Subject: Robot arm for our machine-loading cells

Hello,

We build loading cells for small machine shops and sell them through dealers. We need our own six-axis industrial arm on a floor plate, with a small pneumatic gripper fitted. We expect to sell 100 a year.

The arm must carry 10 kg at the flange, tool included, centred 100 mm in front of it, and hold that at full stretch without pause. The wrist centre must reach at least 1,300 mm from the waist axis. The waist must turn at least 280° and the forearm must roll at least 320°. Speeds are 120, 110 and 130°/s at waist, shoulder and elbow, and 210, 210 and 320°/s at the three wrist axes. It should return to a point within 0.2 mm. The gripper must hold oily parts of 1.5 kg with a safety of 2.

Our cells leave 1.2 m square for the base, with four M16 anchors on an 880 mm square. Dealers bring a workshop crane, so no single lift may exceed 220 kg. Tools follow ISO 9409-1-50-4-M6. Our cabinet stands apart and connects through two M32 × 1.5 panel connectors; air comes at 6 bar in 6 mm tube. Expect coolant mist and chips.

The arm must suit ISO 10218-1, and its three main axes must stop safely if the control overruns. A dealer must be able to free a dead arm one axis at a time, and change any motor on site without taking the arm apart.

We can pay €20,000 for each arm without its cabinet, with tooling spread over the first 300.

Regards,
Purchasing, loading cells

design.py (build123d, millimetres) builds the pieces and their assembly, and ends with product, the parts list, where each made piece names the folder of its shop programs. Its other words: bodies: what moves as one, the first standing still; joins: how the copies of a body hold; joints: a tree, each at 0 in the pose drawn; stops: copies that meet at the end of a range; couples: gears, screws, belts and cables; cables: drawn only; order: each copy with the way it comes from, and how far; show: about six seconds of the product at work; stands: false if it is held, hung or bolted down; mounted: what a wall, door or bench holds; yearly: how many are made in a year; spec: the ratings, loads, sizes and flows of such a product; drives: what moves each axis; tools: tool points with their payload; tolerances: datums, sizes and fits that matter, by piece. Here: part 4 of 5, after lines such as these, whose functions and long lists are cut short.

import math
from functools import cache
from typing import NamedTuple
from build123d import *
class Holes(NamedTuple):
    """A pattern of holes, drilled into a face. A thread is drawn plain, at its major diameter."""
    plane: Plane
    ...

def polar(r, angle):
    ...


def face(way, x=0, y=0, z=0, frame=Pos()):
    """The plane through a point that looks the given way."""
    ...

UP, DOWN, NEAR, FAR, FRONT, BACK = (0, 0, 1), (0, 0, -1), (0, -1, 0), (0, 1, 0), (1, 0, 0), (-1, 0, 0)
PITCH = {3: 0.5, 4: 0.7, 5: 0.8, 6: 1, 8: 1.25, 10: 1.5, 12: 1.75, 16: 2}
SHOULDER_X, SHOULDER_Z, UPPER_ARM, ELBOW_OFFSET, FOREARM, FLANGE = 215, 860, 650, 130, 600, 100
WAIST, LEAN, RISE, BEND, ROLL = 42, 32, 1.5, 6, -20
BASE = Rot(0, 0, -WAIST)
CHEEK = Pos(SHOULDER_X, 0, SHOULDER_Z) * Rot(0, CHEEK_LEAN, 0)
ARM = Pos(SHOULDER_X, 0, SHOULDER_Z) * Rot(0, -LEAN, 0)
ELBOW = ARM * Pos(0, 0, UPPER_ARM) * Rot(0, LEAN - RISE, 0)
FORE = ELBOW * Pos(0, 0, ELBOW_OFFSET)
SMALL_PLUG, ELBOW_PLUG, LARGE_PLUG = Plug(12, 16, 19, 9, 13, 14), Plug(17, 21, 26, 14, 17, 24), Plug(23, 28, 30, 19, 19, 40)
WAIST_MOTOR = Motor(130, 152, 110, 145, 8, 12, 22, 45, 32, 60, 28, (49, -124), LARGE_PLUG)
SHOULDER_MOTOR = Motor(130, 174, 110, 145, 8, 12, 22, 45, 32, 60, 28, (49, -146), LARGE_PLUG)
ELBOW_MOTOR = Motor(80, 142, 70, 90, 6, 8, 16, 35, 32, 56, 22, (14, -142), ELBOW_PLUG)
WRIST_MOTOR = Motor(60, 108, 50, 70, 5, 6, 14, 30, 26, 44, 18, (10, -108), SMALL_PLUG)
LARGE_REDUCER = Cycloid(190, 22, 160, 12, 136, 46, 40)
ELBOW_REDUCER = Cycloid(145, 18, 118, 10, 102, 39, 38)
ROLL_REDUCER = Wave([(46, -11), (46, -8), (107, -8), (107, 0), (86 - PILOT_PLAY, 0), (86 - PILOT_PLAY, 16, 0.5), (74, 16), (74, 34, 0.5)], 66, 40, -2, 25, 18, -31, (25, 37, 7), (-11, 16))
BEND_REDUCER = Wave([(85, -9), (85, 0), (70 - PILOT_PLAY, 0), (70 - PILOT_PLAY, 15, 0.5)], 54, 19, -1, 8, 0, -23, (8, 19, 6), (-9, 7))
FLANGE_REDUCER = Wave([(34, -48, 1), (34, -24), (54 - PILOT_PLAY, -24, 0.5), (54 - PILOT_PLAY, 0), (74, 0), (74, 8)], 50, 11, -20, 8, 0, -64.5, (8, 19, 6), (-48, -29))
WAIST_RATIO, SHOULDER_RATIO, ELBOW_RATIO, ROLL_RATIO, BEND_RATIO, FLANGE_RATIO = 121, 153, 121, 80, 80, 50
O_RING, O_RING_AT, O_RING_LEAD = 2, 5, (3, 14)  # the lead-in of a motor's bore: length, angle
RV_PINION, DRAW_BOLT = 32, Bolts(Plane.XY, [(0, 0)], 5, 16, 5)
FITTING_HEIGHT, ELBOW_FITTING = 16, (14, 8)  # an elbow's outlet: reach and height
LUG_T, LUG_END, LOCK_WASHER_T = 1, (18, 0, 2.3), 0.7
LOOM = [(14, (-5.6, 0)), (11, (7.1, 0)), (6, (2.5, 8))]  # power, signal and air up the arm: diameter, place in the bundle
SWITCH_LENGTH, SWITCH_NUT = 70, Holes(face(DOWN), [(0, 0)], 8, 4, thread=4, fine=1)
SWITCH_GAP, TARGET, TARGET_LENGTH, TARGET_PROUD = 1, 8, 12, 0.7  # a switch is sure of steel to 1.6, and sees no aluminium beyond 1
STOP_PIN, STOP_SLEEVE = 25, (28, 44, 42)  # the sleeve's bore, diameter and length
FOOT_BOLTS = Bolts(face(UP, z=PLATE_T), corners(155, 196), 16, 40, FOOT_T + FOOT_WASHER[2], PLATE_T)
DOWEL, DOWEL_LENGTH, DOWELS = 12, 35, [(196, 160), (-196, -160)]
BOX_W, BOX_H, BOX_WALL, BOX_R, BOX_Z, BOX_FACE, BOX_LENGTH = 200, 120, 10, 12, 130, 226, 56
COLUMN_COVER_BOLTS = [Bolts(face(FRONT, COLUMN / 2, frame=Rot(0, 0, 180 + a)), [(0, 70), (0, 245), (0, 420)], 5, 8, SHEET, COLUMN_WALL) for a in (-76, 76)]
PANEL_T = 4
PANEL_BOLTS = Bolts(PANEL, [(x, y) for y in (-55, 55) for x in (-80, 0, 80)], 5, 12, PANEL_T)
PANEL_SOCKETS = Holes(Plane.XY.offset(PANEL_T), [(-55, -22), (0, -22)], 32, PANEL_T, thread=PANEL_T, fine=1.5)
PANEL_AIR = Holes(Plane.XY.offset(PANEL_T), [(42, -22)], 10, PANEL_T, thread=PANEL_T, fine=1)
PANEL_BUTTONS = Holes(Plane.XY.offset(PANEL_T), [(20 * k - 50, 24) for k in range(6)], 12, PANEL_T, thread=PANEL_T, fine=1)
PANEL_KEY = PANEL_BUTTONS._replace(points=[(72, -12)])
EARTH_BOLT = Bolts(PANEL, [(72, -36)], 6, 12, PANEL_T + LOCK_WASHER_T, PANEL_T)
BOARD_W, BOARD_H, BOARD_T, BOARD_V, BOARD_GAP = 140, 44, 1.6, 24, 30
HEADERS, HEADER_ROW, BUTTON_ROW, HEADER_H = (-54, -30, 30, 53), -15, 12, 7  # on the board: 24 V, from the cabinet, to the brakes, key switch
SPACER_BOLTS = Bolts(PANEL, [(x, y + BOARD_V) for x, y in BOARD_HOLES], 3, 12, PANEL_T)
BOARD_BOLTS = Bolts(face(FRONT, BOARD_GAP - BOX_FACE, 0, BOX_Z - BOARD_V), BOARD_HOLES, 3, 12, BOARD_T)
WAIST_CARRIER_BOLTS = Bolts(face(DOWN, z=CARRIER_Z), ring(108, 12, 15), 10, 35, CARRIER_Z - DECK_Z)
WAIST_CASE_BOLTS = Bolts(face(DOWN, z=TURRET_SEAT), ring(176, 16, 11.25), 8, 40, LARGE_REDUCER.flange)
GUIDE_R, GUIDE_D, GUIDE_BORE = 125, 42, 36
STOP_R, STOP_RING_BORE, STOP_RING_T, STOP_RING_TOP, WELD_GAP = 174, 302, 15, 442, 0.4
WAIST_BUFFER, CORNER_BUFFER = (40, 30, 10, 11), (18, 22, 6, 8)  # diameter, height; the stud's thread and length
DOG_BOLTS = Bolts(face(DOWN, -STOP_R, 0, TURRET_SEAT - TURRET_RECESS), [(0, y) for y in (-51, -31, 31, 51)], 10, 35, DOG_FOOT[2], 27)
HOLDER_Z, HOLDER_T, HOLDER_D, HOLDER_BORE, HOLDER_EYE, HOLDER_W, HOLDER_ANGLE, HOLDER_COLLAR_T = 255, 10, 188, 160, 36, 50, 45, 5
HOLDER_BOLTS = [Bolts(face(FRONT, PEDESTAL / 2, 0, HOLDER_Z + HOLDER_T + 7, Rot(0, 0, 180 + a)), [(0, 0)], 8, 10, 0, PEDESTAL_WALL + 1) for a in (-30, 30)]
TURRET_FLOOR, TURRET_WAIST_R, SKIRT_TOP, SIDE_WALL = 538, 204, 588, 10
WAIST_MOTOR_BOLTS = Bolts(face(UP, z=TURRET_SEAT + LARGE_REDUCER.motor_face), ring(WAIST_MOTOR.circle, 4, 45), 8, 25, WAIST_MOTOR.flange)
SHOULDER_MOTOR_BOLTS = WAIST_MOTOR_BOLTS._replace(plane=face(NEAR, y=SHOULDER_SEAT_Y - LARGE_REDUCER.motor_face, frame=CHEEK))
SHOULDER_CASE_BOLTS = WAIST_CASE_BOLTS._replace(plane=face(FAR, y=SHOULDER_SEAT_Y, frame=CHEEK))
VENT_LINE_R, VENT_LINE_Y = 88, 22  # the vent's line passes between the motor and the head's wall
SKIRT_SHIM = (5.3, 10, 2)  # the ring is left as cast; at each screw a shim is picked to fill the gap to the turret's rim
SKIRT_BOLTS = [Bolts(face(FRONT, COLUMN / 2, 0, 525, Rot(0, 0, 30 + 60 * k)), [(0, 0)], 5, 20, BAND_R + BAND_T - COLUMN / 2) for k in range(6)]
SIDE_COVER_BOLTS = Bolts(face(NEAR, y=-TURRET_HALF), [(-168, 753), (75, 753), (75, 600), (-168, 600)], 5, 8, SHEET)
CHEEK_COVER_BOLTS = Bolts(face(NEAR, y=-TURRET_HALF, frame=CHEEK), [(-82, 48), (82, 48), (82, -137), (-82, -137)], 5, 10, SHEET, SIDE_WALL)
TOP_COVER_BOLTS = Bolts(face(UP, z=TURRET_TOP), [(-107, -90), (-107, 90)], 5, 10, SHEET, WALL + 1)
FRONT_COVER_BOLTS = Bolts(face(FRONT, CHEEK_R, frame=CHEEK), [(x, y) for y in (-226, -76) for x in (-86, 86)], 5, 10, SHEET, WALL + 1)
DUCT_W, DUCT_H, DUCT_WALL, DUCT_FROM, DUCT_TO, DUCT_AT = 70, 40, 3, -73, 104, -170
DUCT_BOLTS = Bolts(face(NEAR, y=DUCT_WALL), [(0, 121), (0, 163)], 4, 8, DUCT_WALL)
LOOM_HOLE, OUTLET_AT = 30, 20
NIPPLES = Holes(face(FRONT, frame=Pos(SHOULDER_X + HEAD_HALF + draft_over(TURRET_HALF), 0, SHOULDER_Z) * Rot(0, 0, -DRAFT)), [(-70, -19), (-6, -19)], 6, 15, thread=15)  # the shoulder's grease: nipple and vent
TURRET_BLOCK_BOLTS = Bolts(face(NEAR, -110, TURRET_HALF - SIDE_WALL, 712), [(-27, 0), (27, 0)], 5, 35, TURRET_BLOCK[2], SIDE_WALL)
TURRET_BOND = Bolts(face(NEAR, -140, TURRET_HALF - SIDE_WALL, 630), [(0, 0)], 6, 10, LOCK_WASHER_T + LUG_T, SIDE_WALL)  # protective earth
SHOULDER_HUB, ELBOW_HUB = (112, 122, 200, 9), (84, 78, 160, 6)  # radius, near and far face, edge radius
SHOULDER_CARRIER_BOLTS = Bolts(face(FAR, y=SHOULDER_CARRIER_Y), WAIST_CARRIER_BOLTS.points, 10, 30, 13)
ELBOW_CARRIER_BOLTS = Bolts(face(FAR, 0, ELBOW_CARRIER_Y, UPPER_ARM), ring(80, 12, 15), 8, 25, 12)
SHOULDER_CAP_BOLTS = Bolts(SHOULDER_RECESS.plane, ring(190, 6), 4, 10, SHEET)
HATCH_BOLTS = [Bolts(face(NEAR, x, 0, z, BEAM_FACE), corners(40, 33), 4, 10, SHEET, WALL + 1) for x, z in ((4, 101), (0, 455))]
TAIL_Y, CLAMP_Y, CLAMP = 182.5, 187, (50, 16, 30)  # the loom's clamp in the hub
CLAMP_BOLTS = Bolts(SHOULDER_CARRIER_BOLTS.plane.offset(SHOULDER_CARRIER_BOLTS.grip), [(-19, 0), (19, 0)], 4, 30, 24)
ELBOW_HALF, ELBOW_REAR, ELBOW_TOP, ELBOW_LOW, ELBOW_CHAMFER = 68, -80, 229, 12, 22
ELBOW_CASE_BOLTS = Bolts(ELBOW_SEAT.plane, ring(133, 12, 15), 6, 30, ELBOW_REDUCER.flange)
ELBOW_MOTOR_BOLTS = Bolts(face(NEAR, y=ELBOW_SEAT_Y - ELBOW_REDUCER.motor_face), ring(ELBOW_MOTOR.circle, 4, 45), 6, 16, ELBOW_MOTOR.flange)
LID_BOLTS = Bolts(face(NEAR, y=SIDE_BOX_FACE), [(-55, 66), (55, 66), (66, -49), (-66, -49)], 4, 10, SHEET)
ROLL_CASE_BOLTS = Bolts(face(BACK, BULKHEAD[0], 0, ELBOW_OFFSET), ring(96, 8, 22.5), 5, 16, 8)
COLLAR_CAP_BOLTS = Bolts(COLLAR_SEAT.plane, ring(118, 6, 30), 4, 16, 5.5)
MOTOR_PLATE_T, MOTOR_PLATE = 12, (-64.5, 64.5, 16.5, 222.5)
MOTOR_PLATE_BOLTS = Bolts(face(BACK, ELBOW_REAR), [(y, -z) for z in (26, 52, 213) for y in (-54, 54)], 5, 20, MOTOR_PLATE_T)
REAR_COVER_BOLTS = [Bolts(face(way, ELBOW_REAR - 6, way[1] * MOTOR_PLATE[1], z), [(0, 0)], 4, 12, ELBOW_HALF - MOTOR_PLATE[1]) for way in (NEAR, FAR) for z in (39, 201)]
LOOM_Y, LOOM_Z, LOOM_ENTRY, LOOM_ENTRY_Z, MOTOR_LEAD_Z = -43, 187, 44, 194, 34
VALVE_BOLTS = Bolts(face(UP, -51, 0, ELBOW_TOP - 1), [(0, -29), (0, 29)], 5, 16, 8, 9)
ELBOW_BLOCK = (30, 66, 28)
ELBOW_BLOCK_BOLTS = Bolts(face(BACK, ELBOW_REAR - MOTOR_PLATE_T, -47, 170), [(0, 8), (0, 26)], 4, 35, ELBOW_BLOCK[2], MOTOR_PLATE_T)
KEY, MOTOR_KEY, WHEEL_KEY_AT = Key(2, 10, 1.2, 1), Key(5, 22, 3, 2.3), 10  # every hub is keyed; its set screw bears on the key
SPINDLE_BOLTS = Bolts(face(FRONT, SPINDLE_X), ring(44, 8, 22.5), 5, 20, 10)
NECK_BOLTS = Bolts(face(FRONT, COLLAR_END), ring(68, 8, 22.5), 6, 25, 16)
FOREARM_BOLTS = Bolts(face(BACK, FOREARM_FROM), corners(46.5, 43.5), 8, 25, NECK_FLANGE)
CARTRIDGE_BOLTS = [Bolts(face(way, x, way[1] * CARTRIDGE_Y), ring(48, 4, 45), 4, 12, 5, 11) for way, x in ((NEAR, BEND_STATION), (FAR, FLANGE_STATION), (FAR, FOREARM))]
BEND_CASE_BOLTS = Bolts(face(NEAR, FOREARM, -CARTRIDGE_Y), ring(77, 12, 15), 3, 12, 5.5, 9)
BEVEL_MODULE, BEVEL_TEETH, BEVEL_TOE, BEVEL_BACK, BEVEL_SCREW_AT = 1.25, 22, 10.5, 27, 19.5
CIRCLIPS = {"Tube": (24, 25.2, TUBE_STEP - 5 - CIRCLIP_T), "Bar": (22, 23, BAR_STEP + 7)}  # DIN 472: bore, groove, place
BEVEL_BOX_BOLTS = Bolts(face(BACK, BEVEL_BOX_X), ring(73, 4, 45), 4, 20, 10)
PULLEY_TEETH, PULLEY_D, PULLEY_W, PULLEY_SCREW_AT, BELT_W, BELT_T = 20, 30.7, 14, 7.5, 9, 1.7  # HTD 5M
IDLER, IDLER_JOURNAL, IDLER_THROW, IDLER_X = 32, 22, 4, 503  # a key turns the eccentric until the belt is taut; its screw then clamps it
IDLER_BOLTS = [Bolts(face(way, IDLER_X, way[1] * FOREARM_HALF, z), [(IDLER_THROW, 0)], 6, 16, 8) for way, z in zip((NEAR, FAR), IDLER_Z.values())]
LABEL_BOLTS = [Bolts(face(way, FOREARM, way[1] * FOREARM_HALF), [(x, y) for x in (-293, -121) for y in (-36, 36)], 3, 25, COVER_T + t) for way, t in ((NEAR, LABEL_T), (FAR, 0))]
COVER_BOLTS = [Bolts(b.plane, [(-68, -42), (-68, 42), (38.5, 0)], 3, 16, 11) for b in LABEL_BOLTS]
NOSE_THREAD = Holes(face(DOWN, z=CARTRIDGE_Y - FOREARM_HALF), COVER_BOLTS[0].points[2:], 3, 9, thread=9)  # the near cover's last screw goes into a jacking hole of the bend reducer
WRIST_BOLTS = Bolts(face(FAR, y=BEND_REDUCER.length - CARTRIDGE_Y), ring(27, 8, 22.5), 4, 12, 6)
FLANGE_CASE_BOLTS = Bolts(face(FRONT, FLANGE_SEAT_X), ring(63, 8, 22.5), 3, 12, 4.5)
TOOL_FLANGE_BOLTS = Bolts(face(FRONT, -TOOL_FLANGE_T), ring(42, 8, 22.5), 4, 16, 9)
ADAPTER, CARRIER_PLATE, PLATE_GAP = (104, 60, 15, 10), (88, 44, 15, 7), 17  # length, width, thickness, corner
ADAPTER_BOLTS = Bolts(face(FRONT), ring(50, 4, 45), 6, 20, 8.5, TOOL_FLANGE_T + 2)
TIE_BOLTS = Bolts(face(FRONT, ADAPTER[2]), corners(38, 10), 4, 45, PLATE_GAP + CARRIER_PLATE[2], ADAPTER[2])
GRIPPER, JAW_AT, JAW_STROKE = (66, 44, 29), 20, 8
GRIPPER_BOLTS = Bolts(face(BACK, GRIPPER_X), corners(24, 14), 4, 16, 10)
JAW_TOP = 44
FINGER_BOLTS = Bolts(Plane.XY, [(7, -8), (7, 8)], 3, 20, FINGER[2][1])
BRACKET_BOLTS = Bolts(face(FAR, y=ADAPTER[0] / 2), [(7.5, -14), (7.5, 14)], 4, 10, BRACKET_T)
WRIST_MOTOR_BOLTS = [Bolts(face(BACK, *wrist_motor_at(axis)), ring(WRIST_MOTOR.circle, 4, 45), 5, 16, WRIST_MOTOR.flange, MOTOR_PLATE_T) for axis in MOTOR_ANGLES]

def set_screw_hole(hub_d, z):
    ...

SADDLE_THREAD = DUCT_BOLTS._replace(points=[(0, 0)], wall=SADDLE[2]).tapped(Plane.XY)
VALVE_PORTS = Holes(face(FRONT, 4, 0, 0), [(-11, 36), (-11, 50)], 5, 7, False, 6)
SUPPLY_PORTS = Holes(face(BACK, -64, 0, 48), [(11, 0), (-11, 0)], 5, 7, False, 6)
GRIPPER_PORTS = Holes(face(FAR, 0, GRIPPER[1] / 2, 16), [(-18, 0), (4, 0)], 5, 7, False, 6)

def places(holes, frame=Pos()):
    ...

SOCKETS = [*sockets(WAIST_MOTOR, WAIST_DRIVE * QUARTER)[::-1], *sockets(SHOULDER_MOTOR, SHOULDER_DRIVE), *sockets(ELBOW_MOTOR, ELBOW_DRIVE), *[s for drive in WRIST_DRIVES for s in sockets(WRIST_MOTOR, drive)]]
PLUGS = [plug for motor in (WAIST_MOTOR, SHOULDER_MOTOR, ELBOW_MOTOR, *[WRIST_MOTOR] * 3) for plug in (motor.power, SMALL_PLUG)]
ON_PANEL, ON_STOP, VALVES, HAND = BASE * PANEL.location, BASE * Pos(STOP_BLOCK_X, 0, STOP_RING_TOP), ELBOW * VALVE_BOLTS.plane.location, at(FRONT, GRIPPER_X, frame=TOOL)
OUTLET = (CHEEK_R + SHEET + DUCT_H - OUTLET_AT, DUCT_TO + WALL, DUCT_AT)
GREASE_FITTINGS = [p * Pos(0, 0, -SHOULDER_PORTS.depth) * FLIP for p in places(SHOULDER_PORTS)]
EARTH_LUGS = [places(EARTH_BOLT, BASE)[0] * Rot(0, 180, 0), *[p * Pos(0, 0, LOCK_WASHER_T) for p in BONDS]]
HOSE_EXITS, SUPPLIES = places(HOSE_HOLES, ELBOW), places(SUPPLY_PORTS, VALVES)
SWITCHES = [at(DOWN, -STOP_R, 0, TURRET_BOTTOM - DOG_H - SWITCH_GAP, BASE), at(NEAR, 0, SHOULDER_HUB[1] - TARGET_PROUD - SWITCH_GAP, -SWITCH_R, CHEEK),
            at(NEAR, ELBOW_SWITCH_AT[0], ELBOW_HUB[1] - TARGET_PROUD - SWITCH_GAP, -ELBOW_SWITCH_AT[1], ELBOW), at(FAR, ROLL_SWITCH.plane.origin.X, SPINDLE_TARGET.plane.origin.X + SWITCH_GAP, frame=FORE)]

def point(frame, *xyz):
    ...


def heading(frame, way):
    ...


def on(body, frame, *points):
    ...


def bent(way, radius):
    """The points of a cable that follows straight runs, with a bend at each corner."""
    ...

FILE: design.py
def coiled(way, radius, pitch, shift=0):
    """The points of a coil that is wound round a curve."""
    spine = Edge.make_spline([p for _, p in way])
    count, through = 4 * round(spine.length / pitch), []
    for k in range(count + 1):
        centre, along = spine @ (k / count), spine % (k / count)
        across, (c, s) = along.cross(Vector(FAR)), polar(1, 90 * k)
        body = min(way, key=lambda stop: (stop[1] - centre).length)[0]
        through.append((body, centre + along * shift + (across * c + Vector(FAR) * s) * radius, (along * (pitch / math.tau) + (Vector(FAR) * c - across * s) * radius).normalized()))
    return through


def cable(d, finish, through):
    return {"d": d, "finish": finish, "through": [[body, [round(v, 2) for v in p], [round(v, 4) for v in way]] for body, p, way in through]}


def lead(d, finish, way):
    return cable(d, finish, bent(way, 3.4 * d))


def loom(body, frame, *stops):
    """Corners of the loom's middle line: each is a point and the way across the loom there."""
    return [(body, point(frame, *p), Vector(heading(frame, across))) for p, across in stops]


def strand(way, side=0, lift=0):
    """The corners of one line of the loom."""
    runs = [b[1] - a[1] for a, b in zip(way, way[1:])]
    out = []
    for (body, corner, across), before, after in zip(way, runs[:1] + runs, runs + runs[-1:]):
        a, b = (run.cross(across).normalized() for run in (before, after))
        out.append((body, corner + across * side + (a + b) * (lift / (1 + a.dot(b)))))
    return out


def plug(body, k, straight=18):
    return on(body, SOCKETS[k], *[(PLUGS[k].nose + run, 0, PLUGS[k].nose_at) for run in (straight, 0)])


POWER, SIGNAL, AIR, EARTH, BLACK, WRAP = "#d9731a rubber", "#3f7d4a rubber", "#2f62b0 plastic", "green and yellow plastic", "black plastic", "#a9adb0 plastic"
TRUNKS = [(18, POWER, (-7, 0)), (14, SIGNAL, (9.3, 0)), (6, AIR, (3, -12.5))]  # up the column: diameter, finish, place in the bundle
SOCKET_BACK, HEADER_TOP, ELBOW_LOOP_Y, LOOM_BEND = PANEL_T - 14, -BOARD_GAP - BOARD_T - HEADER_H, 234, 44
BIGHT_R, BIGHT_Z = 108, HOLDER_Z + HOLDER_T / 2


def waist_trunk(place, socket):
    """It goes round the pedestal, up through the holder's eye and back to the guide tube: a bight that rolls along at half the waist's speed."""
    def stop(body, angle, along, z, slope):
        """along: how far round from the angle; slope: 0 runs anticlockwise, 90 up."""
        (run, rise), frame = polar(1, slope), BASE * Rot(0, 0, angle + math.degrees(along / GUIDE_R))
        return body, point(frame, GUIDE_R + place[0], -rise * place[1], z + run * place[1]), heading(frame, (0, run, rise))

    low, high, guide = BIGHT_Z - BIGHT_R, BIGHT_Z + BIGHT_R, 180 + WAIST
    bight = [stop("holder", HOLDER_ANGLE, BIGHT_R - polar(BIGHT_R, slope)[1], BIGHT_Z + polar(BIGHT_R, slope)[0], slope) for slope in (180, 135, 90, 45, 0)]
    return [("base", point(ON_PANEL, *socket, SOCKET_BACK), heading(ON_PANEL, DOWN)), stop("base", 140, 0, low, 180), *bight,
            *[stop("turret", guide, *rest) for rest in ((-170, high, 0), (-70, high, 0), (0, high + 70, 90), (0, TURRET_FLOOR, 90))],
            ("turret", (-118 - place[0], 44 + 0.4 * place[1], 602 - 0.9 * place[1]), Vector(0.16, 0.92, 0.36).normalized()), ("turret", (-110 - place[0], 88 + place[1], 667), UP)]


# From the duct to the hub's tail, with the slack that the arm takes up when it leans right forward
SHOULDER_LOOP = (loom("turret", CHEEK, ((OUTLET[0], 160, DUCT_AT), UP)) + loom("turret", Pos(), ((110, 156, 636), UP), ((110, 252, 636), UP), ((220, 228, 636), (-0.5, 0, 0.9)))
                 + loom("upper arm", ARM, ((0, TAIL_Y, -160), (-1, 0, 0.5))))
ELBOW_LOOP = loom("elbow", ELBOW, ((0, ELBOW_LOOP_Y, 0), BACK), *[((LOOM_ENTRY, y, LOOM_ENTRY_Z), across) for y, across in ((ELBOW_LOOP_Y, BACK), (145, (-0.7, 0, 0.7)), (100, UP))])
THROUGH_ELBOW = loom("elbow", ELBOW, *[(p, UP) for p in ((LOOM_ENTRY, 50, LOOM_ENTRY_Z), (LOOM_ENTRY, LOOM_Y, LOOM_Z), (ELBOW_REAR - MOTOR_PLATE_T, LOOM_Y, LOOM_Z))])
ARM_TRUNK = (loom("turret", Pos(), ((-110, 72, 742), UP), ((-110, -25, 742), UP), ((76, -25, 742), UP)) + loom("turret", CHEEK, ((OUTLET[0], -25, DUCT_AT), UP)) + SHOULDER_LOOP
             + loom("upper arm", ARM, *[((0, y, z), BACK) for y, z in ((TAIL_Y, -113), (TAIL_Y, -85), (CLAMP_Y, -55), (CLAMP_Y, 55), (176, 90), (173, 135), (160, 190), (136, 530), (140, 582), (153, UPPER_ARM))])
             + ELBOW_LOOP + THROUGH_ELBOW)


def board_lead(start, depth, header):
    """From the back of a panel socket to a header of the brake board."""
    end = (header, BOARD_V - HEADER_ROW)
    return lead(4, BLACK, on("base", ON_PANEL, (*start, SOCKET_BACK), (*start, -depth), (*end, -depth), (*end, HEADER_TOP)))


def button_lead(tag, pin, y):
    """From one tag of a button round the board's edge to one pin of its header."""
    edge, row = BOARD_V - BOARD_H / 2 - 5, BOARD_V - BUTTON_ROW
    return lead(1.5, BLACK, on("base", ON_PANEL, (tag, y, PANEL_T - 19), (tag, y, -23), (pin, edge, -23), (pin, edge, -48), (pin, row, -48), (pin, row, HEADER_TOP)))


def key_lead(tag, pin, y):
    row = BOARD_V - HEADER_ROW
    return lead(1.5, BLACK, on("base", ON_PANEL, (tag, y, PANEL_T - 19), (tag, y, -54), (pin, row, -54), (pin, row, HEADER_TOP)))


def from_lug(body, k, *points):
    return on(body, EARTH_LUGS[k] * Pos(*LUG_END), (0, 0, 0), *points)


def in_turret(*points):
    return on("turret", Pos(), *points)


def in_elbow(*points):
    return on("elbow", ELBOW, *points)


def grease_line(k, *round_motor):
    nipple = on("turret", places(NIPPLES)[k], (0, 0, -16), (0, 0, -29))
    port = on("turret", GREASE_FITTINGS[k], (0, 0, FITTING_HEIGHT + 9), (0, 0, FITTING_HEIGHT))
    return lead(4, "white plastic", nipple + on("turret", CHEEK, *round_motor) + port)


def supply_hose(k, d, inside, rear, top):
    """From the junction through the rear cover's grommet, and in a loop to the back of one valve."""
    y = SUPPLY_PORTS.points[k][0]
    loop = [("elbow", point(ELBOW, *p), heading(ELBOW, way)) for p, way in (((rear, y, 260), UP), ((rear + 36, y, top), FRONT))]
    end = ("elbow", point(SUPPLIES[k], 0, 0, FITTING_HEIGHT), heading(SUPPLIES[k], DOWN))
    return cable(d, BLACK, bent(in_elbow(*inside) + on("elbow", HOSE_EXITS[k], (0, 0, -4.3 * d), (0, 0, 1)), 3.5 * d) + loop + [end])


def air_line(k):
    valve, port = places(VALVE_PORTS, VALVES)[k], places(GRIPPER_PORTS, HAND)[k]
    spine = on("elbow", FORE, (39, -15, 123), (108, -15, 103), (193, -15, 87)) + on("forearm", FORE, (276, -15, 76), (357, -15, 73), (436, -15, 78), (513, -15, 85), (573, -15, 89), (610, -15, 85), (642, -15, 76))
    start = [("elbow", point(valve, 0, 0, FITTING_HEIGHT), Vector(heading(valve, UP)))]
    return cable(4, BLACK, start + coiled(spine, 14, 24, 4.4 * k) + bent(on("flange", port, (0, 62, 27), (0, 24, ELBOW_FITTING[1]), (0, *ELBOW_FITTING)), 20))

def gripper_lead():
    spine = on("elbow", FORE, (11, 18, 149), (90, 18, 125), (175, 18, 96)) + on("forearm", FORE, (259, 18, 77), (422, 18, 69), (562, 18, 67), (640, 18, 64))
    start = bent(on("elbow", VALVES, (-18, 0, 80), (25, 0, 80), (45, 8, 76)), 12)
    return cable(3, BLACK, start + coiled(spine, 10, 15) + bent(on("flange", HAND, (22, 52, -45), (22, 40, 16), (22, GRIPPER[1] / 2, 16)), 12))


BLOCK_X = ELBOW_REAR - MOTOR_PLATE_T - ELBOW_BLOCK[2]
# Rails, all from the cabinet, where each has its breaker: three-phase from six amplifiers on a 320 V bus and protective earth, by the first panel socket and
# the orange trunk; 24 V, 4 A for brakes, valves and switches, and the resolver and thermal-sensor pairs, by the second socket and the green trunk; 6 bar air
# by the blue tube. Peak current (a third of it without pause), core and plug: waist 18 A and shoulder 24 A, 1.5 mm2, M23 30 A; elbow 12 A, 0.75 mm2, M17 20 A;
# each wrist motor 5 A, 0.5 mm2, M12 8 A; earth 1.5 mm2, brakes 0.5 mm2. The orange trunk has 27 cores up the column and 18 up the arm.
# Both trunks are screened and branch at the turret's and the elbow's junction: each motor has an orange lead (phases, earth, brake) and a green one (resolver,
# thermal sensor), each home switch and the valve terminal a black one. A 7.2 V battery in the cabinet keeps the six resolvers excited and their turn counters
# running while the mains are off. After a lost count, waist, shoulder, elbow and roll find their home switches; bend and flange are pinned at their zero holes.
# The six brake outputs cross from the second socket to the orange trunk by the brake board, where a held button releases one brake, but only while the key
# switch is turned; 33 V suppressors let the brakes close at once. Column, turret, upper arm and elbow each have an earth lug.
# If the cabinet is dead, the 24 V battery that comes with the arm feeds the brake board by the second socket.
# An amplifier trips on its motor's thermal sensor; the two-channel stop circuit drops the bus contactors and all brakes.
CABLES = [
    *[cable(d, finish, waist_trunk(place, socket)) for (d, finish, place), socket in zip(TRUNKS, PANEL_SOCKETS.points + PANEL_AIR.points)],
    *[cable(d, finish, bent(strand(ARM_TRUNK, *place), LOOM_BEND)) for (d, place), finish in zip(LOOM, (POWER, SIGNAL, AIR))],
    cable(36, WRAP, bent(on("turret", CHEEK * Pos(*OUTLET), (0, 4, 0)) + strand(SHOULDER_LOOP) + on("upper arm", ARM, (0, TAIL_Y, -SHOULDER_HUB[0] - 13)), LOOM_BEND)),
    cable(30, WRAP, bent(in_elbow((0, ELBOW_HUB[2], 0)) + strand(ELBOW_LOOP) + in_elbow((LOOM_ENTRY, ELBOW_HALF + 4, LOOM_ENTRY_Z)), LOOM_BEND)),
    *[key_lead(x + 3 * side, HEADERS[3] + 1.25 * side, y) for x, y in PANEL_KEY.points for side in (-1, 1)],
    *[button_lead(x + 3 * side, x + 1.25 * side, y) for x, y in PANEL_BUTTONS.points for side in (-1, 1)],
    *[board_lead(start, depth, header) for start, depth, header in zip(((-10, -18), (-4, -12), (-48, -14)), (58, 65, 74), HEADERS)],
    lead(3, EARTH, from_lug("base", 0, (14, 0, 0)) + on("base", ON_PANEL, (20, -36, -30), (-55, -33, -30), (-55, -33, SOCKET_BACK))),
    lead(3, EARTH, from_lug("turret", 1, (19, 0, 0))), lead(3, EARTH, from_lug("elbow", 2, (11, 0, 0), (11, -85, 0), (-21, -85, 0))), lead(3, EARTH, from_lug("upper arm", 3, (10, 0, 0), (14, -9, 3))),
    lead(10, POWER, in_turret((-120, 72, 699)) + plug("turret", 0, 80)),
    lead(5, SIGNAL, in_turret((-95, 72, 693)) + plug("turret", 1, 81)),
    lead(10, POWER, in_turret((-75, 80, 716), (92, 80, 700), (98, -84, 700)) + plug("turret", 2, 25)),
    lead(5, SIGNAL, in_turret((-75, 80, 680), (135, 80, 665), (150, -91, 665)) + plug("turret", 3, 60)),
    lead(3, BLACK, on("base", ON_PANEL, (0, -34, SOCKET_BACK)) + on("base", BASE, (-162, 0, BOX_Z + 34), (-162, 0, 215), (-STOP_R, 0, 280)) + on("base", SWITCHES[0], (0, 0, SWITCH_LENGTH))),
    lead(3, BLACK, in_turret((-75, 80, 735), (70, 80, 735)) + on("turret", SWITCHES[1], (0, 0, SWITCH_LENGTH + 25), (0, 0, SWITCH_LENGTH))),
    grease_line(0), grease_line(1, *[(x, VENT_LINE_Y, z) for x, z in (polar(VENT_LINE_R, a) for a in (45, 75))]),
    *[lead(d, finish, in_elbow((BLOCK_X, y, z), (-232, y, z), (-232, y, 44), (-150, side, MOTOR_LEAD_Z), (side - 52, side, MOTOR_LEAD_Z), (side - 52, -60, 2.5 * side)) + plug("elbow", k, 52 - side - PLUGS[k].nose))
      for d, finish, y, z, side, k in ((7, POWER, -47, 192, 4, 4), (4, SIGNAL, -55, 194, -4, 5))],
    lead(3, BLACK, in_elbow((BLOCK_X, -40, 197), (-240, -40, 197), (-240, -40, 44), (-150, 0, MOTOR_LEAD_Z - 7), (-60, 0, MOTOR_LEAD_Z - 7), (-60, -14, -20)) + on("elbow", SWITCHES[2], (0, 0, SWITCH_LENGTH + 20), (0, 0, SWITCH_LENGTH))),
    lead(5, POWER, in_elbow((BLOCK_X, -38, 166)) + plug("elbow", 6, 24)),
    lead(4, SIGNAL, in_elbow((BLOCK_X, -38, 186)) + plug("elbow", 7, 24)),
    lead(5, POWER, in_elbow((BLOCK_X, -56, 152)) + plug("elbow", 8, 34)),
    lead(4, SIGNAL, in_elbow((BLOCK_X, -38, 154), (-180, -38, 152)) + plug("elbow", 9, 32)),
    lead(5, POWER, in_elbow((BLOCK_X, -41, 140), (-150, -41, 134), (-180, 22, 134)) + plug("elbow", 10, 23)),
    lead(4, SIGNAL, in_elbow((BLOCK_X, -35, 141), (-140, -35, 141), (-175, 42, 141)) + plug("elbow", 11, 30)),
    lead(3, BLACK, on("elbow", SWITCHES[3], (0, 0, SWITCH_LENGTH), (0, 0, SWITCH_LENGTH + 16)) + in_elbow((LOOM_ENTRY + 8, 124, LOOM_ENTRY_Z + 2.5)) + strand(THROUGH_ELBOW, 2.5, -8)),
    supply_hose(0, 6, ((BLOCK_X, -50, 178), (-150, -50, 178), (-208, -38, 192)), -218, 288), supply_hose(1, 4, ((BLOCK_X, -56, 170), (-145, -56, 170), (-182, -44, 203)), -209, 290),
    cable(4, BLACK, bent(in_elbow((BLOCK_X, -35, 197), (-138, -35, 197), (-150, -26, 213), (-170, 0, 213), (-170, 0, 240), (-135, -34, 270), (-111, -52, 306), (-111, -22, 306)), 14)),
    air_line(0), air_line(1), gripper_lead(),
]

# ================================================================ product
CREAM, GREY, STEEL, ALUMINIUM, DARK = "#e4e3c6 paint", "#8d908a paint", "steel", "aluminium", "blackened steel"
S235, A356, A6061, A5052, GEAR_STEEL = "mild steel S235", "aluminium A356", "aluminium 6061-T6", "aluminium 5052-H32", "case-hardening steel 16MnCr5"
MADE = [
    (S235, "#70745a paint", ["Floor plate"]),
    (S235, CREAM, ["Foot", "Column", "Pedestal", "Deck", "Holder collar", "Stop ring", "Stop block", "Connector box", "Connector panel", "Column cover"]),
    ("FR4", "#1f6b3a plastic", ["Brake board"]),
    ("acetal (POM)", "white plastic", ["Cable holder"]),
    ("steel C45", DARK, ["Stop dog", "Guide tube", "Spindle", "Inner spacer", "Outer spacer", "Cartridge", "Tool flange", "Drive tube"]),
    ("spring steel", STEEL, ["Bearing shim"]),
    ("alloy steel 42CrMo4", DARK, ["Shoulder stop pin", "Elbow stop pin"]),
    ("hardened shaft steel", STEEL, ["Drive bar", "Cross shaft"]),
    (GEAR_STEEL, STEEL, ["Roll pinion", "Bend pinion", "Flange pinion", "Roll wheel", "Bend wheel", "Flange wheel"]),
    (A356, CREAM, ["Turret", "Skirt ring", "Upper arm", "Elbow housing", "Forearm"]),
    (A5052, CREAM, ["Skirt band", "Side cover", "Cheek cover", "Top cover", "Front cover", "Duct end", "Duct outlet", "Hatch", "Shoulder cap", "Elbow cap", "Elbow lid"]),
    ("aluminium 6063-T6", CREAM, ["Cable duct"]),
    ("aluminium 6063-T6", ALUMINIUM, ["Loom conduit"]),
    (A5052, "#dfe3e0 paint", ["Label plate"]),
    (A5052, ALUMINIUM, ["Hose bracket"]),
    (A6061, CREAM, ["Collar cap", "Neck", "Belt cover", "Wrist body"]),
    (A6061, ALUMINIUM, ["Motor plate", "Bevel box", "Adapter plate", "Gripper post", "Carrier plate", "Finger"]),
    ("PA6-GF30", CREAM, ["Rear cover"]),
]
CAP_SCREWS = {
    "Foot": FOOT_BOLTS, "Panel": PANEL_BOLTS, "Earth": EARTH_BOLT, "Spacer": SPACER_BOLTS, "Board": BOARD_BOLTS, "Stop": DOG_BOLTS, "Holder": HOLDER_BOLTS[0],
    "Waist carrier": WAIST_CARRIER_BOLTS, "Waist case": WAIST_CASE_BOLTS, "Waist motor": WAIST_MOTOR_BOLTS,
    "Turret junction": TURRET_BLOCK_BOLTS, "Shoulder case": SHOULDER_CASE_BOLTS, "Shoulder carrier": SHOULDER_CARRIER_BOLTS, "Shoulder motor": SHOULDER_MOTOR_BOLTS,
    "Elbow case": ELBOW_CASE_BOLTS, "Elbow carrier": ELBOW_CARRIER_BOLTS, "Elbow motor": ELBOW_MOTOR_BOLTS, "Motor plate": MOTOR_PLATE_BOLTS, "Elbow junction": ELBOW_BLOCK_BOLTS,
    "Wrist motor": WRIST_MOTOR_BOLTS[0], "Roll case": ROLL_CASE_BOLTS, "Spindle": SPINDLE_BOLTS, "Collar cap": COLLAR_CAP_BOLTS, "Neck": NECK_BOLTS, "Forearm": FOREARM_BOLTS,
    "Bevel box": BEVEL_BOX_BOLTS, "Cartridge": CARTRIDGE_BOLTS[0], "Belt cover": COVER_BOLTS[0], "Bend case": BEND_CASE_BOLTS, "Wrist": WRIST_BOLTS, "Flange case": FLANGE_CASE_BOLTS,
    "Tool flange": TOOL_FLANGE_BOLTS, "Adapter": ADAPTER_BOLTS, "Tie": TIE_BOLTS, "Gripper": GRIPPER_BOLTS, "Finger": FINGER_BOLTS, "Bracket": BRACKET_BOLTS, "Valve": VALVE_BOLTS,
    "Input gear": DRAW_BOLT, "Bond": TURRET_BOND, "Loom clamp": CLAMP_BOLTS, "Duct": DUCT_BOLTS, "Idler": IDLER_BOLTS[0]}
BUTTON_SCREWS = {
    "Column cover": COLUMN_COVER_BOLTS[0], "Skirt": SKIRT_BOLTS[0], "Side cover": SIDE_COVER_BOLTS, "Cheek cover": CHEEK_COVER_BOLTS, "Top cover": TOP_COVER_BOLTS, "Front cover": FRONT_COVER_BOLTS,
    "Hatch": HATCH_BOLTS[0], "Hub cap": SHOULDER_CAP_BOLTS, "Lid": LID_BOLTS, "Rear cover": REAR_COVER_BOLTS[0], "Label": LABEL_BOLTS[0]}
MOTOR_PARTS = {"stator": ("black paint", 0.56), "rotor": (STEEL, 0.25), "brake": ("dark grey paint", 0.15), "resolver": ("black paint", 0.03)}


def bought(name, finish, material, grams, threads=()):
    return {"bought": name, "finish": finish, "material": material, "grams": grams, **({"threads": list(threads)} if threads else {})}


def female(holes):
    return [{"male": False, "d": holes.d, "pitch": holes.pitch, "from": list(p.position), "to": list(point(p, 0, 0, -holes.thread))} for p in places(holes)]


def male(d, pitch, length):
    return [{"male": True, "d": d, "pitch": pitch, "from": [0, 0, 0], "to": [0, 0, -length]}]


def servomotor(axis, motor, rating, grams):
    name = f"brushless servomotor {rating}, 3000 rpm, with resolver, thermal sensor and shaft seal"
    parts = {f"{axis} {part}": bought(name, finish, STEEL, round(share * grams)) for part, (finish, share) in MOTOR_PARTS.items()}
    if motor is not WRIST_MOTOR:
        parts[f"{axis} rotor"]["threads"] = female(DRAW_BOLT.tapped(Plane.XY.offset(motor.shaft_length)))
        parts[f"{axis} power socket"] = bought(name, "nickel", "brass", 15, male(motor.power.m, 1, -8))
    return {**parts, f"{axis} socket": bought(name, "nickel", "brass", 5, male(SMALL_PLUG.m, 1, -8))}


def motor_plug(size, insert, grams):
    return bought(f"keyed angled plug with coupling nut M{size.m} x 1, {insert}", "nickel", "zinc", grams, female(Holes(Plane.XY.offset(8), [(0, 0)], size.m, 7, thread=7, fine=1)))


def buffer(size, grams):
    d, height, m, stud = size
    return bought(f"polyurethane buffer {d} x {height}, 92 Shore A, stud M{m}", "#c2481c plastic", "TPU", grams, male(m, PITCH[m], stud))


def cycloidal(axis, unit, ratio, rating, grams, bolts):
    name = f"cycloidal reducer {unit.d} mm, {ratio}:1, {rating} N m, with main bearings and input gear"
    return {f"{axis} reducer case": bought(name, DARK, STEEL, round(0.38 * grams)), f"{axis} input gear": bought(name, STEEL, STEEL, round(0.02 * grams)),
            f"{axis} reducer carrier": bought(name, STEEL, STEEL, round(0.6 * grams), female(bolts.tapped(Plane.XY.offset(unit.length))))}


def strain_wave(axis, unit, rating, grams, bearing_grams, bolts, case_threads=()):
    name = f"strain wave reducer {rating}, input shaft on two ball bearings, sealed and greased for life"
    return {f"{axis} circular spline": bought(name, DARK, STEEL, round(0.45 * grams), case_threads), f"{axis} wave generator": bought(name, STEEL, STEEL, round(0.14 * grams)),
            **bearing(f"{axis} input", name, bearing_grams),
            f"{axis} flexspline": bought(name, STEEL, STEEL, round(0.35 * grams), female(bolts.tapped(Plane.XY.offset(unit.length))))}


def bearing(name, kind, grams=0):
    return {f"{name} bearing {part}": bought(kind, STEEL, STEEL, round(share * grams)) if grams else {"bought": kind} for part, share in (("inner", 0.35), ("outer", 0.65))}


GRIPPER_UNIT = "parallel gripper, two pneumatic cylinders 16 mm, 6 bar, stroke 2 x 8, with jaw sensor"
VALVE_UNIT = "valve terminal, two 5/2 solenoid valves 24 V 2 W"
IDLER_UNIT = f"tension roller {IDLER} on an eccentric, for a screw M6"
PIECES = {
    **{name: {"folder": name.lower().replace(" ", "_"), "material": material, "finish": finish} for material, finish, names in MADE for name in names},
    **{f"{name} screw": {"bought": f"ISO4762 M{b.m}x{b.length}", "finish": "zinc steel" if name in ("Tie", "Belt cover", "Finger", "Duct") else DARK} for name, b in CAP_SCREWS.items()},
    **{f"{name} screw": {"bought": f"ISO7380 M{b.m}x{b.length}", "finish": DARK} for name, b in BUTTON_SCREWS.items()},
    **{f"{name} set screw": {"bought": "ISO4026 M4x5"} for name in ("Pinion", "Wheel", "Mitre", "Pulley")},
    **{f"{name} key": bought(f"parallel key DIN 6885 A {KEY.side} x {KEY.side} x {KEY.length}", STEEL, STEEL, 0.3) for name in ("Wheel", "Mitre", "Pulley")},
    **{f"{name} O-ring": {"bought": f"ORING {unit.spigot - 3}x{O_RING}"} for name, unit in (("Large reducer", LARGE_REDUCER), ("Large motor", WAIST_MOTOR), ("Elbow reducer", ELBOW_REDUCER), ("Elbow motor", ELBOW_MOTOR))},
    "Plug screw": {"bought": "ISO7380 M4x6", "finish": DARK}, "Foot washer": {"bought": "ISO7089 M16"}, "Earth nut": {"bought": "ISO4032 M6"},
    "Tie sleeve": bought(f"spacer sleeve 4.3 x 6 x {PLATE_GAP}", "zinc steel", STEEL, 2),
    "Brake button": bought("momentary push button switch M12 x 1 with guard collar, 24 V 2 A", "nickel", "brass", 12, male(12, 1, 14)),
    "Key switch": bought("key switch M12 x 1, key free only when off, 24 V 4 A", "nickel", "brass", 16, male(12, 1, 14)),
    **{f"{name} dowel": {"bought": f"ISO2338 {DOWEL}x{DOWEL_LENGTH}"} for name in ("Foot", "Dog")}, **{f"{name} dowel": {"bought": "ISO2338 6x16"} for name in ("Plate", "Forearm", "Tool")},
    "Switch target": {"bought": f"ISO2338 {TARGET}x{TARGET_LENGTH}"},
    **servomotor("Waist", WAIST_MOTOR, "1.3 kW, 130 frame, 24 V brake 6 N m", 6800), **servomotor("Shoulder", SHOULDER_MOTOR, "1.8 kW, 130 frame, 24 V brake 8 N m", 8400),
    **servomotor("Elbow", ELBOW_MOTOR, "750 W, 80 frame, 24 V brake 3 N m", 3100), **servomotor("Roll", WRIST_MOTOR, "300 W, 60 frame, 24 V brake 1 N m", 1400),
    **servomotor("Wrist", WRIST_MOTOR, "300 W, 60 frame, 24 V brake 1 N m", 1400),
    **cycloidal("Waist", LARGE_REDUCER, WAIST_RATIO, 600, 9000, SHOULDER_CARRIER_BOLTS), **cycloidal("Shoulder", LARGE_REDUCER, SHOULDER_RATIO, 600, 9000, SHOULDER_CARRIER_BOLTS),
    **cycloidal("Elbow", ELBOW_REDUCER, ELBOW_RATIO, 200, 4200, ELBOW_CARRIER_BOLTS),
    **strain_wave("Roll", ROLL_REDUCER, "size 25, 80:1, 63 N m, peak 137, hollow", 1400, 22, SPINDLE_BOLTS),
    **strain_wave("Bend", BEND_REDUCER, "size 20, high-torque, 80:1, 44 N m, peak 96, with crossed-roller bearing", 850, 8, WRIST_BOLTS, female(NOSE_THREAD)),
    **strain_wave("Flange", FLANGE_REDUCER, "size 17, high-torque, 50:1, 21 N m, peak 44, with crossed-roller bearing", 720, 8, TOOL_FLANGE_BOLTS),
    **bearing("Tube", "BEARING 6802"), **bearing("Bar", "BEARING 608"), **bearing("Cross", "BEARING 698"),  # all with two contact seals
    **bearing("Roll", "angular-contact ball bearing 71816, 25 degrees, greased, 80 x 100 x 10", 150), **bearing("Wrist", "ball bearing 61807-2RS, 35 x 47 x 7", 30),
    "Large reducer seal": bought("lip seal 136 x 147 x 7", "#5a2f28 rubber", "rubber NBR", 18), "Elbow reducer seal": bought("lip seal 102 x 113 x 7", "#5a2f28 rubber", "rubber NBR", 13),
    "Collar seal": bought("lip seal 90 x 102 x 6", "black rubber", "rubber NBR", 11), "Grommet": bought("conical grommet for a 56 mm hole, cut to a 30 mm loom", "black rubber", "rubber NBR", 11),
    "Waist buffer": buffer(WAIST_BUFFER, 75), "Elbow buffer": buffer(CORNER_BUFFER, 9),
    "Stop sleeve": bought("polyurethane tube {} x {} x {}, 92 Shore A".format(*STOP_SLEEVE), "black plastic", "TPU", 46),
    "Grease nipple": bought("bulkhead grease nipple M6", "zinc steel", STEEL, 9, male(6, 1, 16)),
    "Grease vent": bought("bulkhead grease relief vent M6, opens outward at 0.1 bar", "zinc steel", STEEL, 9, male(6, 1, 16)),
    "Grease fitting": bought("high-pressure push-in fitting M5 for 4 mm grease line", "nickel", "brass", 6, male(5, 0.8, 6)),
    "Grease plug": bought("sealing screw M5 x 6, with a seal under its head", "zinc steel", STEEL, 3, male(5, 0.8, 6)),
    "Home switch": bought("inductive proximity sensor M8 x 1, flush, range 2 mm, 24 V", "nickel", "brass", 20, male(8, 1, -SWITCH_LENGTH)),
    "Switch nut": bought("thin lock nut M8 x 1", "nickel", "brass", 3, female(SWITCH_NUT)),
    "Panel socket": bought("keyed circular connector, panel socket M32 x 1.5, with a power (630 V 30 A) or a signal insert", "nickel", "brass", 130, male(PANEL_SOCKETS.d, 1.5, 14)),
    "Air inlet": bought("bulkhead push-in fitting M10 x 1 for 6 mm tube", "nickel", "brass", 18, male(10, 1, 14)),
    "Air fitting": bought("push-in fitting M5 for 4 mm tube", "nickel", "brass", 5, male(5, 0.8, 4)), "Supply fitting": bought("push-in fitting M5 for 6 mm tube", "nickel", "brass", 7, male(5, 0.8, 4)),
    "Hose grommet": bought("grommet for a 10 mm hole", "black rubber", "rubber NBR", 0.6), "Loom clamp": bought("split block clamp for three lines, with screen contact", ALUMINIUM, ALUMINIUM, 50),
    **{f"{name} circlip": {**bought(f"circlip DIN 472, for a {size[0]} mm bore", DARK, "spring steel", 1), "flexible": True} for name, size in CIRCLIPS.items()},
    "Earth washer": bought("toothed lock washer DIN 6797 M6", "zinc steel", STEEL, 0.3), "Loom grommet": bought(f"split cable grommet for a {LOOM_HOLE} mm hole", "black rubber", "rubber NBR", 6),
    "Loom bushing": bought(f"split bend-relief bushing for a {LOOM_HOLE} mm hole", "#a9adb0 rubber", "rubber NBR", 10),
    "Skirt shim": bought("shim washer {} x {} x {}, from a set in steps of 0.2".format(*SKIRT_SHIM), "zinc steel", STEEL, 0.9),
    "Arm plug": bought("screw plug DIN 906 M8 x 1", "zinc steel", STEEL, 2.5, male(8, 1, 8)),
    "Loom saddle": bought("cable-tie saddle with a thread M4", ALUMINIUM, ALUMINIUM, 2, female(SADDLE_THREAD)),
    "Gripper fitting": bought("swivel elbow push-in fitting M5 for 4 mm tube", "nickel", "brass", 9, male(5, 0.8, 4)),
    "Tube bush": bought("PTFE-lined wrapped plain bush 8 x 10 x 10", "bronze", "phosphor bronze", 2),
    "Earth lug": bought("ring terminal M6", "tin", "copper", 1.8),
    "Board spacer": bought("hexagon spacer M3 x 30", "brass", "brass", 5, female(Holes(Plane.XY, [(0, 0)], 3, BOARD_GAP, thread=BOARD_GAP))),
    "Motor plug": motor_plug(SMALL_PLUG, "with a six-pole power (630 V 8 A) or a signal insert", 18),
    "Elbow motor plug": motor_plug(ELBOW_PLUG, "seven poles, 630 V 20 A", 45), "Large motor plug": motor_plug(LARGE_PLUG, "six poles, 630 V 30 A", 110),
    "Turret junction": bought("modular connector block, power, signal and air, 630 V 30 A", "grey plastic", "PA6", 180),
    "Elbow junction": bought("modular connector block, power, signal and air, 630 V 16 A", "grey plastic", "PA6", 70),
    "Mitre gear": bought("hardened mitre gear, module 1.25, 22 teeth, bore 8 with keyway", STEEL, STEEL, 42, female(set_screw_hole(24, BEVEL_SCREW_AT)._replace(thread=8))),
    "Tube mitre gear": bought("hardened mitre gear, module 1.25, 22 teeth, bore 15 with keyway", STEEL, STEEL, 30, female(set_screw_hole(24, BEVEL_SCREW_AT)._replace(thread=4.5))),
    "Pulley": bought("timing pulley HTD 5M, 20 teeth, 9 wide, bore 8 with keyway", ALUMINIUM, ALUMINIUM, 24, female(set_screw_hole(PULLEY_D, PULLEY_SCREW_AT)._replace(thread=11.3))),
    "Bend belt": bought("timing belt HTD 600-5M-9", "black rubber", "rubber CR", 20), "Flange belt": bought("timing belt HTD 500-5M-9", "black rubber", "rubber CR", 17),
    "Idler eccentric": bought(IDLER_UNIT, STEEL, STEEL, 40), "Idler roller": bought(IDLER_UNIT, STEEL, STEEL, 35),
    "Gripper body": bought(GRIPPER_UNIT, "#9a9a7c paint", ALUMINIUM, 300, female(GRIPPER_BOLTS.tapped(face(DOWN))) + female(GRIPPER_PORTS)),
    "Gripper jaw": bought(GRIPPER_UNIT, DARK, STEEL, 55, female(Holes(Plane.XY.offset(JAW_TOP), FINGER_BOLTS.points, 3, 5.5, thread=5.5))),
    "Valve manifold": bought(VALVE_UNIT, GREY, ALUMINIUM, 140), "Valves": bought(VALVE_UNIT, "black plastic", ALUMINIUM, 160, female(VALVE_PORTS) + female(SUPPLY_PORTS)), "Valve terminal": bought(VALVE_UNIT, GREY, ALUMINIUM, 120),
}


def one(*names, copy=1):
    return [f"{name}-{copy}" for name in names]


def many(name, count, first=1):
    return [f"{name}-{k}" for k in range(first, first + count)]


def set_of(*names, sets=1):
    return [c for name in names for c in many(f"{name} screw", sets * len({**CAP_SCREWS, **BUTTON_SCREWS}[name].points))]


def motor_case(axis, copy=1):
    fitted = one(f"{axis} power socket", f"{axis} socket") if f"{axis} power socket" in PIECES else many(f"{axis} socket", 2, 2 * copy - 1)
    return one(f"{axis} stator", f"{axis} brake", f"{axis} resolver", copy=copy) + fitted


def whole_motor(axis, copy=1):
    return motor_case(axis, copy) + one(f"{axis} rotor", copy=copy)


def wave_input(axis):
    return one(f"{axis} wave generator") + many(f"{axis} input bearing inner", 2)


def whole_wave(axis):
    return one(f"{axis} circular spline", f"{axis} flexspline") + many(f"{axis} input bearing outer", 2) + wave_input(axis)


def rings(name, copy=1):
    return one(f"{name} bearing inner", f"{name} bearing outer", copy=copy)


def cross_shaft_body(k):
    return one("Cross shaft", "Mitre gear", "Mitre key", "Mitre set screw", "Pulley", "Pulley key", "Pulley set screw", copy=k) + many("Cross bearing inner", 2, 2 * k - 1)


BODIES = {
    "base": one("Floor plate"),
    "holder": one("Cable holder"),
    "turret": one("Turret", "Guide tube", "Skirt ring", "Skirt band", "Side cover", "Cheek cover", "Top cover", "Front cover", "Cable duct", "Duct end", "Duct outlet", "Stop dog", "Dog dowel", "Waist reducer case",
                  "Shoulder reducer case", "Stop sleeve", "Grease nipple", "Grease vent", "Turret junction") + many("Shoulder stop pin", 2) + ["Stop sleeve-3"] + motor_case("Waist") + motor_case("Shoulder")
    + [c for name in ("Large reducer seal", "Large reducer O-ring", "Large motor O-ring", "Grease fitting", "Grease plug", "Motor plug", "Large motor plug", "Loom saddle") for c in many(name, 2)]
    + one("Home switch", "Switch nut", "Loom grommet", "Earth washer", "Earth lug", copy=2) + one("Bond screw") + many("Skirt shim", 6)
    + set_of("Stop", "Waist case", "Waist motor", "Shoulder case", "Shoulder motor", "Side cover", "Cheek cover", "Top cover", "Front cover", "Duct", "Turret junction") + set_of("Skirt", sets=6),
    "upper arm": one("Upper arm", "Shoulder reducer carrier", "Elbow reducer carrier", "Shoulder cap", "Elbow cap", "Grommet", "Loom clamp", "Loom bushing") + many("Hatch", 2) + many("Hub cap screw", 10)
    + many("Switch target", 2) + many("Arm plug", 4) + one("Earth washer", "Earth lug", copy=4) + ["Bond screw-3"]
    + set_of("Shoulder carrier", "Elbow carrier", "Loom clamp") + set_of("Hatch", sets=2),
    "elbow": one("Elbow housing", "Elbow reducer case", "Elbow reducer seal", "Elbow reducer O-ring", "Elbow motor O-ring", "Elbow lid", "Elbow buffer", "Loom grommet", "Motor plate", "Elbow junction", "Rear cover",
                 "Elbow stop pin", "Elbow motor plug", "Loom conduit", "Roll circular spline", "Roll input bearing outer", "Outer spacer", "Collar cap", "Collar seal", "Valve manifold", "Valves", "Valve terminal", "Supply fitting")
    + one("Earth washer", "Earth lug", copy=3) + one("Bond screw", "Stop sleeve", copy=2) + many("Grease plug", 4, 3) + many("Hose grommet", 3)
    + motor_case("Elbow") + motor_case("Roll") + motor_case("Wrist") + motor_case("Wrist", 2) + many("Motor plug", 7, 3) + many("Home switch", 2, 3) + many("Switch nut", 2, 3) + many("Plug screw", 5) + many("Plate dowel", 2)
    + many("Roll bearing outer", 2) + many("Air fitting", 3) + set_of("Elbow case", "Elbow motor", "Lid", "Motor plate", "Elbow junction", "Roll case", "Collar cap", "Valve")
    + set_of("Wrist motor", sets=3) + set_of("Rear cover", sets=4),
    "forearm": one("Forearm", "Roll flexspline", "Spindle", "Inner spacer", "Bearing shim", "Neck", "Bevel box", "Tube circlip", "Bar circlip", "Bar bearing outer", "Label plate", "Bend circular spline", "Wrist bearing inner", "Bend belt", "Flange belt")
    + ["Forearm dowel-1", "Roll input bearing outer-2", "Bend input bearing outer-1"] + many("Grease plug", 2, 7)
    + [c for name in ("Roll bearing inner", "Tube bearing outer", "Idler eccentric", "Belt cover") for c in many(name, 2)] + many("Cartridge", 3) + many("Cross bearing outer", 6)
    + set_of("Spindle", "Neck", "Forearm", "Bevel box", "Bend case") + set_of("Cartridge", sets=3) + set_of("Label", "Belt cover", "Idler", sets=2),

    "wrist": one("Wrist body", "Bend flexspline", "Wrist bearing outer", "Flange circular spline") + ["Bend input bearing outer-2"] + many("Flange input bearing outer", 2)
    + many("Grease plug", 2, 9) + set_of("Wrist", "Flange case"),
    "flange": one("Tool flange", "Flange flexspline", "Tool dowel", "Adapter plate", "Gripper post", "Carrier plate", "Gripper body", "Hose bracket") + many("Gripper fitting", 2) + many("Tie sleeve", 4)
    + set_of("Tool flange", "Adapter", "Tie", "Gripper", "Bracket"),
    "far jaw": one("Gripper jaw", "Finger") + many("Finger screw", 2),
    "near jaw": one("Gripper jaw", "Finger", copy=2) + many("Finger screw", 2, 3),
    **{f"{axis.lower()} rotor": one(f"{axis} rotor", f"{axis} input gear") + one("Input gear screw", copy=k + 1) for k, axis in enumerate(("Waist", "Shoulder", "Elbow"))},
    "roll rotor": one("Roll rotor", "Roll pinion", "Pinion set screw"),
    "bend rotor": ["Wrist rotor-1", "Bend pinion-1", "Pinion set screw-2"],
    "flange rotor": ["Wrist rotor-2", "Flange pinion-1", "Pinion set screw-3"],
    "roll input": wave_input("Roll") + one("Roll wheel", "Wheel key", "Wheel set screw"),
    "drive tube": ["Drive tube-1", "Bend wheel-1", "Wheel key-2", "Wheel set screw-2", "Tube mitre gear-1", "Mitre key-6", "Mitre set screw-6"] + many("Tube bush", 2) + many("Tube bearing inner", 2),
    "drive bar": ["Drive bar-1", "Flange wheel-1", "Wheel key-3", "Wheel set screw-3", "Mitre gear-4", "Mitre key-4", "Mitre set screw-4", "Bar bearing inner-1"],
    "near cross shaft": cross_shaft_body(1), "far cross shaft": cross_shaft_body(2), "wrist cross shaft": cross_shaft_body(3),
    "bend input": wave_input("Bend") + ["Pulley-4", "Pulley key-4", "Pulley set screw-4"],
    "flange input": wave_input("Flange") + ["Mitre gear-5", "Mitre key-5", "Mitre set screw-5"],
    "near idler": ["Idler roller-1"], "far idler": ["Idler roller-2"],
}
BEARING_SEATS = [("Roll", 1, "Spindle-1", None), ("Roll", 2, "Spindle-1", None), ("Tube", 1, "Drive tube-1", "Spindle-1"),
                 ("Tube", 2, "Drive tube-1", "Bevel box-1"), ("Bar", 1, "Drive bar-1", "Bevel box-1"), ("Wrist", 1, "Cartridge-3", "Wrist body-1"),
                 *[("Cross", k, f"Cross shaft-{(k + 1) // 2}", f"Cartridge-{(k + 1) // 2}") for k in range(1, 7)]]
JOINS = [
    *[["Column-1", other, "weld"] for other in one("Foot", "Stop ring", "Connector box")], ["Stop block-1", "Stop ring-1", "weld"],  # MAG
    *[["Pedestal-1", other, "weld"] for other in one("Foot", "Deck", "Holder collar")],  # MAG; throat 6 at the foot, and at the deck, whose bevel is filled and capped with a fillet
    ["Loom conduit-1", "Elbow housing-1", "glue"],  # retaining compound, which also seals it
    ["Cable duct-1", "Front cover-1", "weld"], *[[end, "Cable duct-1", "weld"] for end in one("Duct end", "Duct outlet")],  # TIG
    ["Loom grommet-1", "Elbow housing-1", "snap"], ["Loom grommet-2", "Duct outlet-1", "snap"], *[[copy, "Rear cover-1", "snap"] for copy in many("Hose grommet", 3)],
    # Outer rings are pressed in, but for the roll bearings', which the collar cap clamps. Inner rings are push fits,
    # in retaining compound but for the two that float (the drive tube's rear one and the wrist's)
    *[[part, seat, "press"] for name, k, *seats in BEARING_SEATS for part, seat in zip(rings(name, k), seats) if seat],
    # Dowels (m6), bushes and lip seals are sold oversize, and drawn at the size of their bores
    *[[part, seat, "press"] for parts, seat in ((many("Foot dowel", 2), "Floor plate-1"), (many("Plate dowel", 2), "Elbow housing-1"), (one("Tool dowel"), "Tool flange-1"), (many("Tube bush", 2), "Drive tube-1"),
                                               (one("Dog dowel"), "Stop dog-1"), (one("Forearm dowel"), "Forearm-1"), (many("Switch target", 2) + one("Loom bushing"), "Upper arm-1"), (one("Elbow stop pin"), "Elbow housing-1"),
                                               (one("Guide tube") + many("Shoulder stop pin", 2), "Turret-1"), (one("Collar seal"), "Collar cap-1"), (one("Large reducer seal"), "Waist reducer case-1"),
                                               (["Large reducer seal-2"], "Shoulder reducer case-1"), (one("Elbow reducer seal"), "Elbow reducer case-1")) for part in parts],
]


def hinge(name, parent, child, frame, way=UP, limits=None):
    return {"name": name, "type": "hinge", "on": parent, "moves": child, "at": list(frame.position), "axis": heading(frame, way), **({"range": limits} if limits else {})}
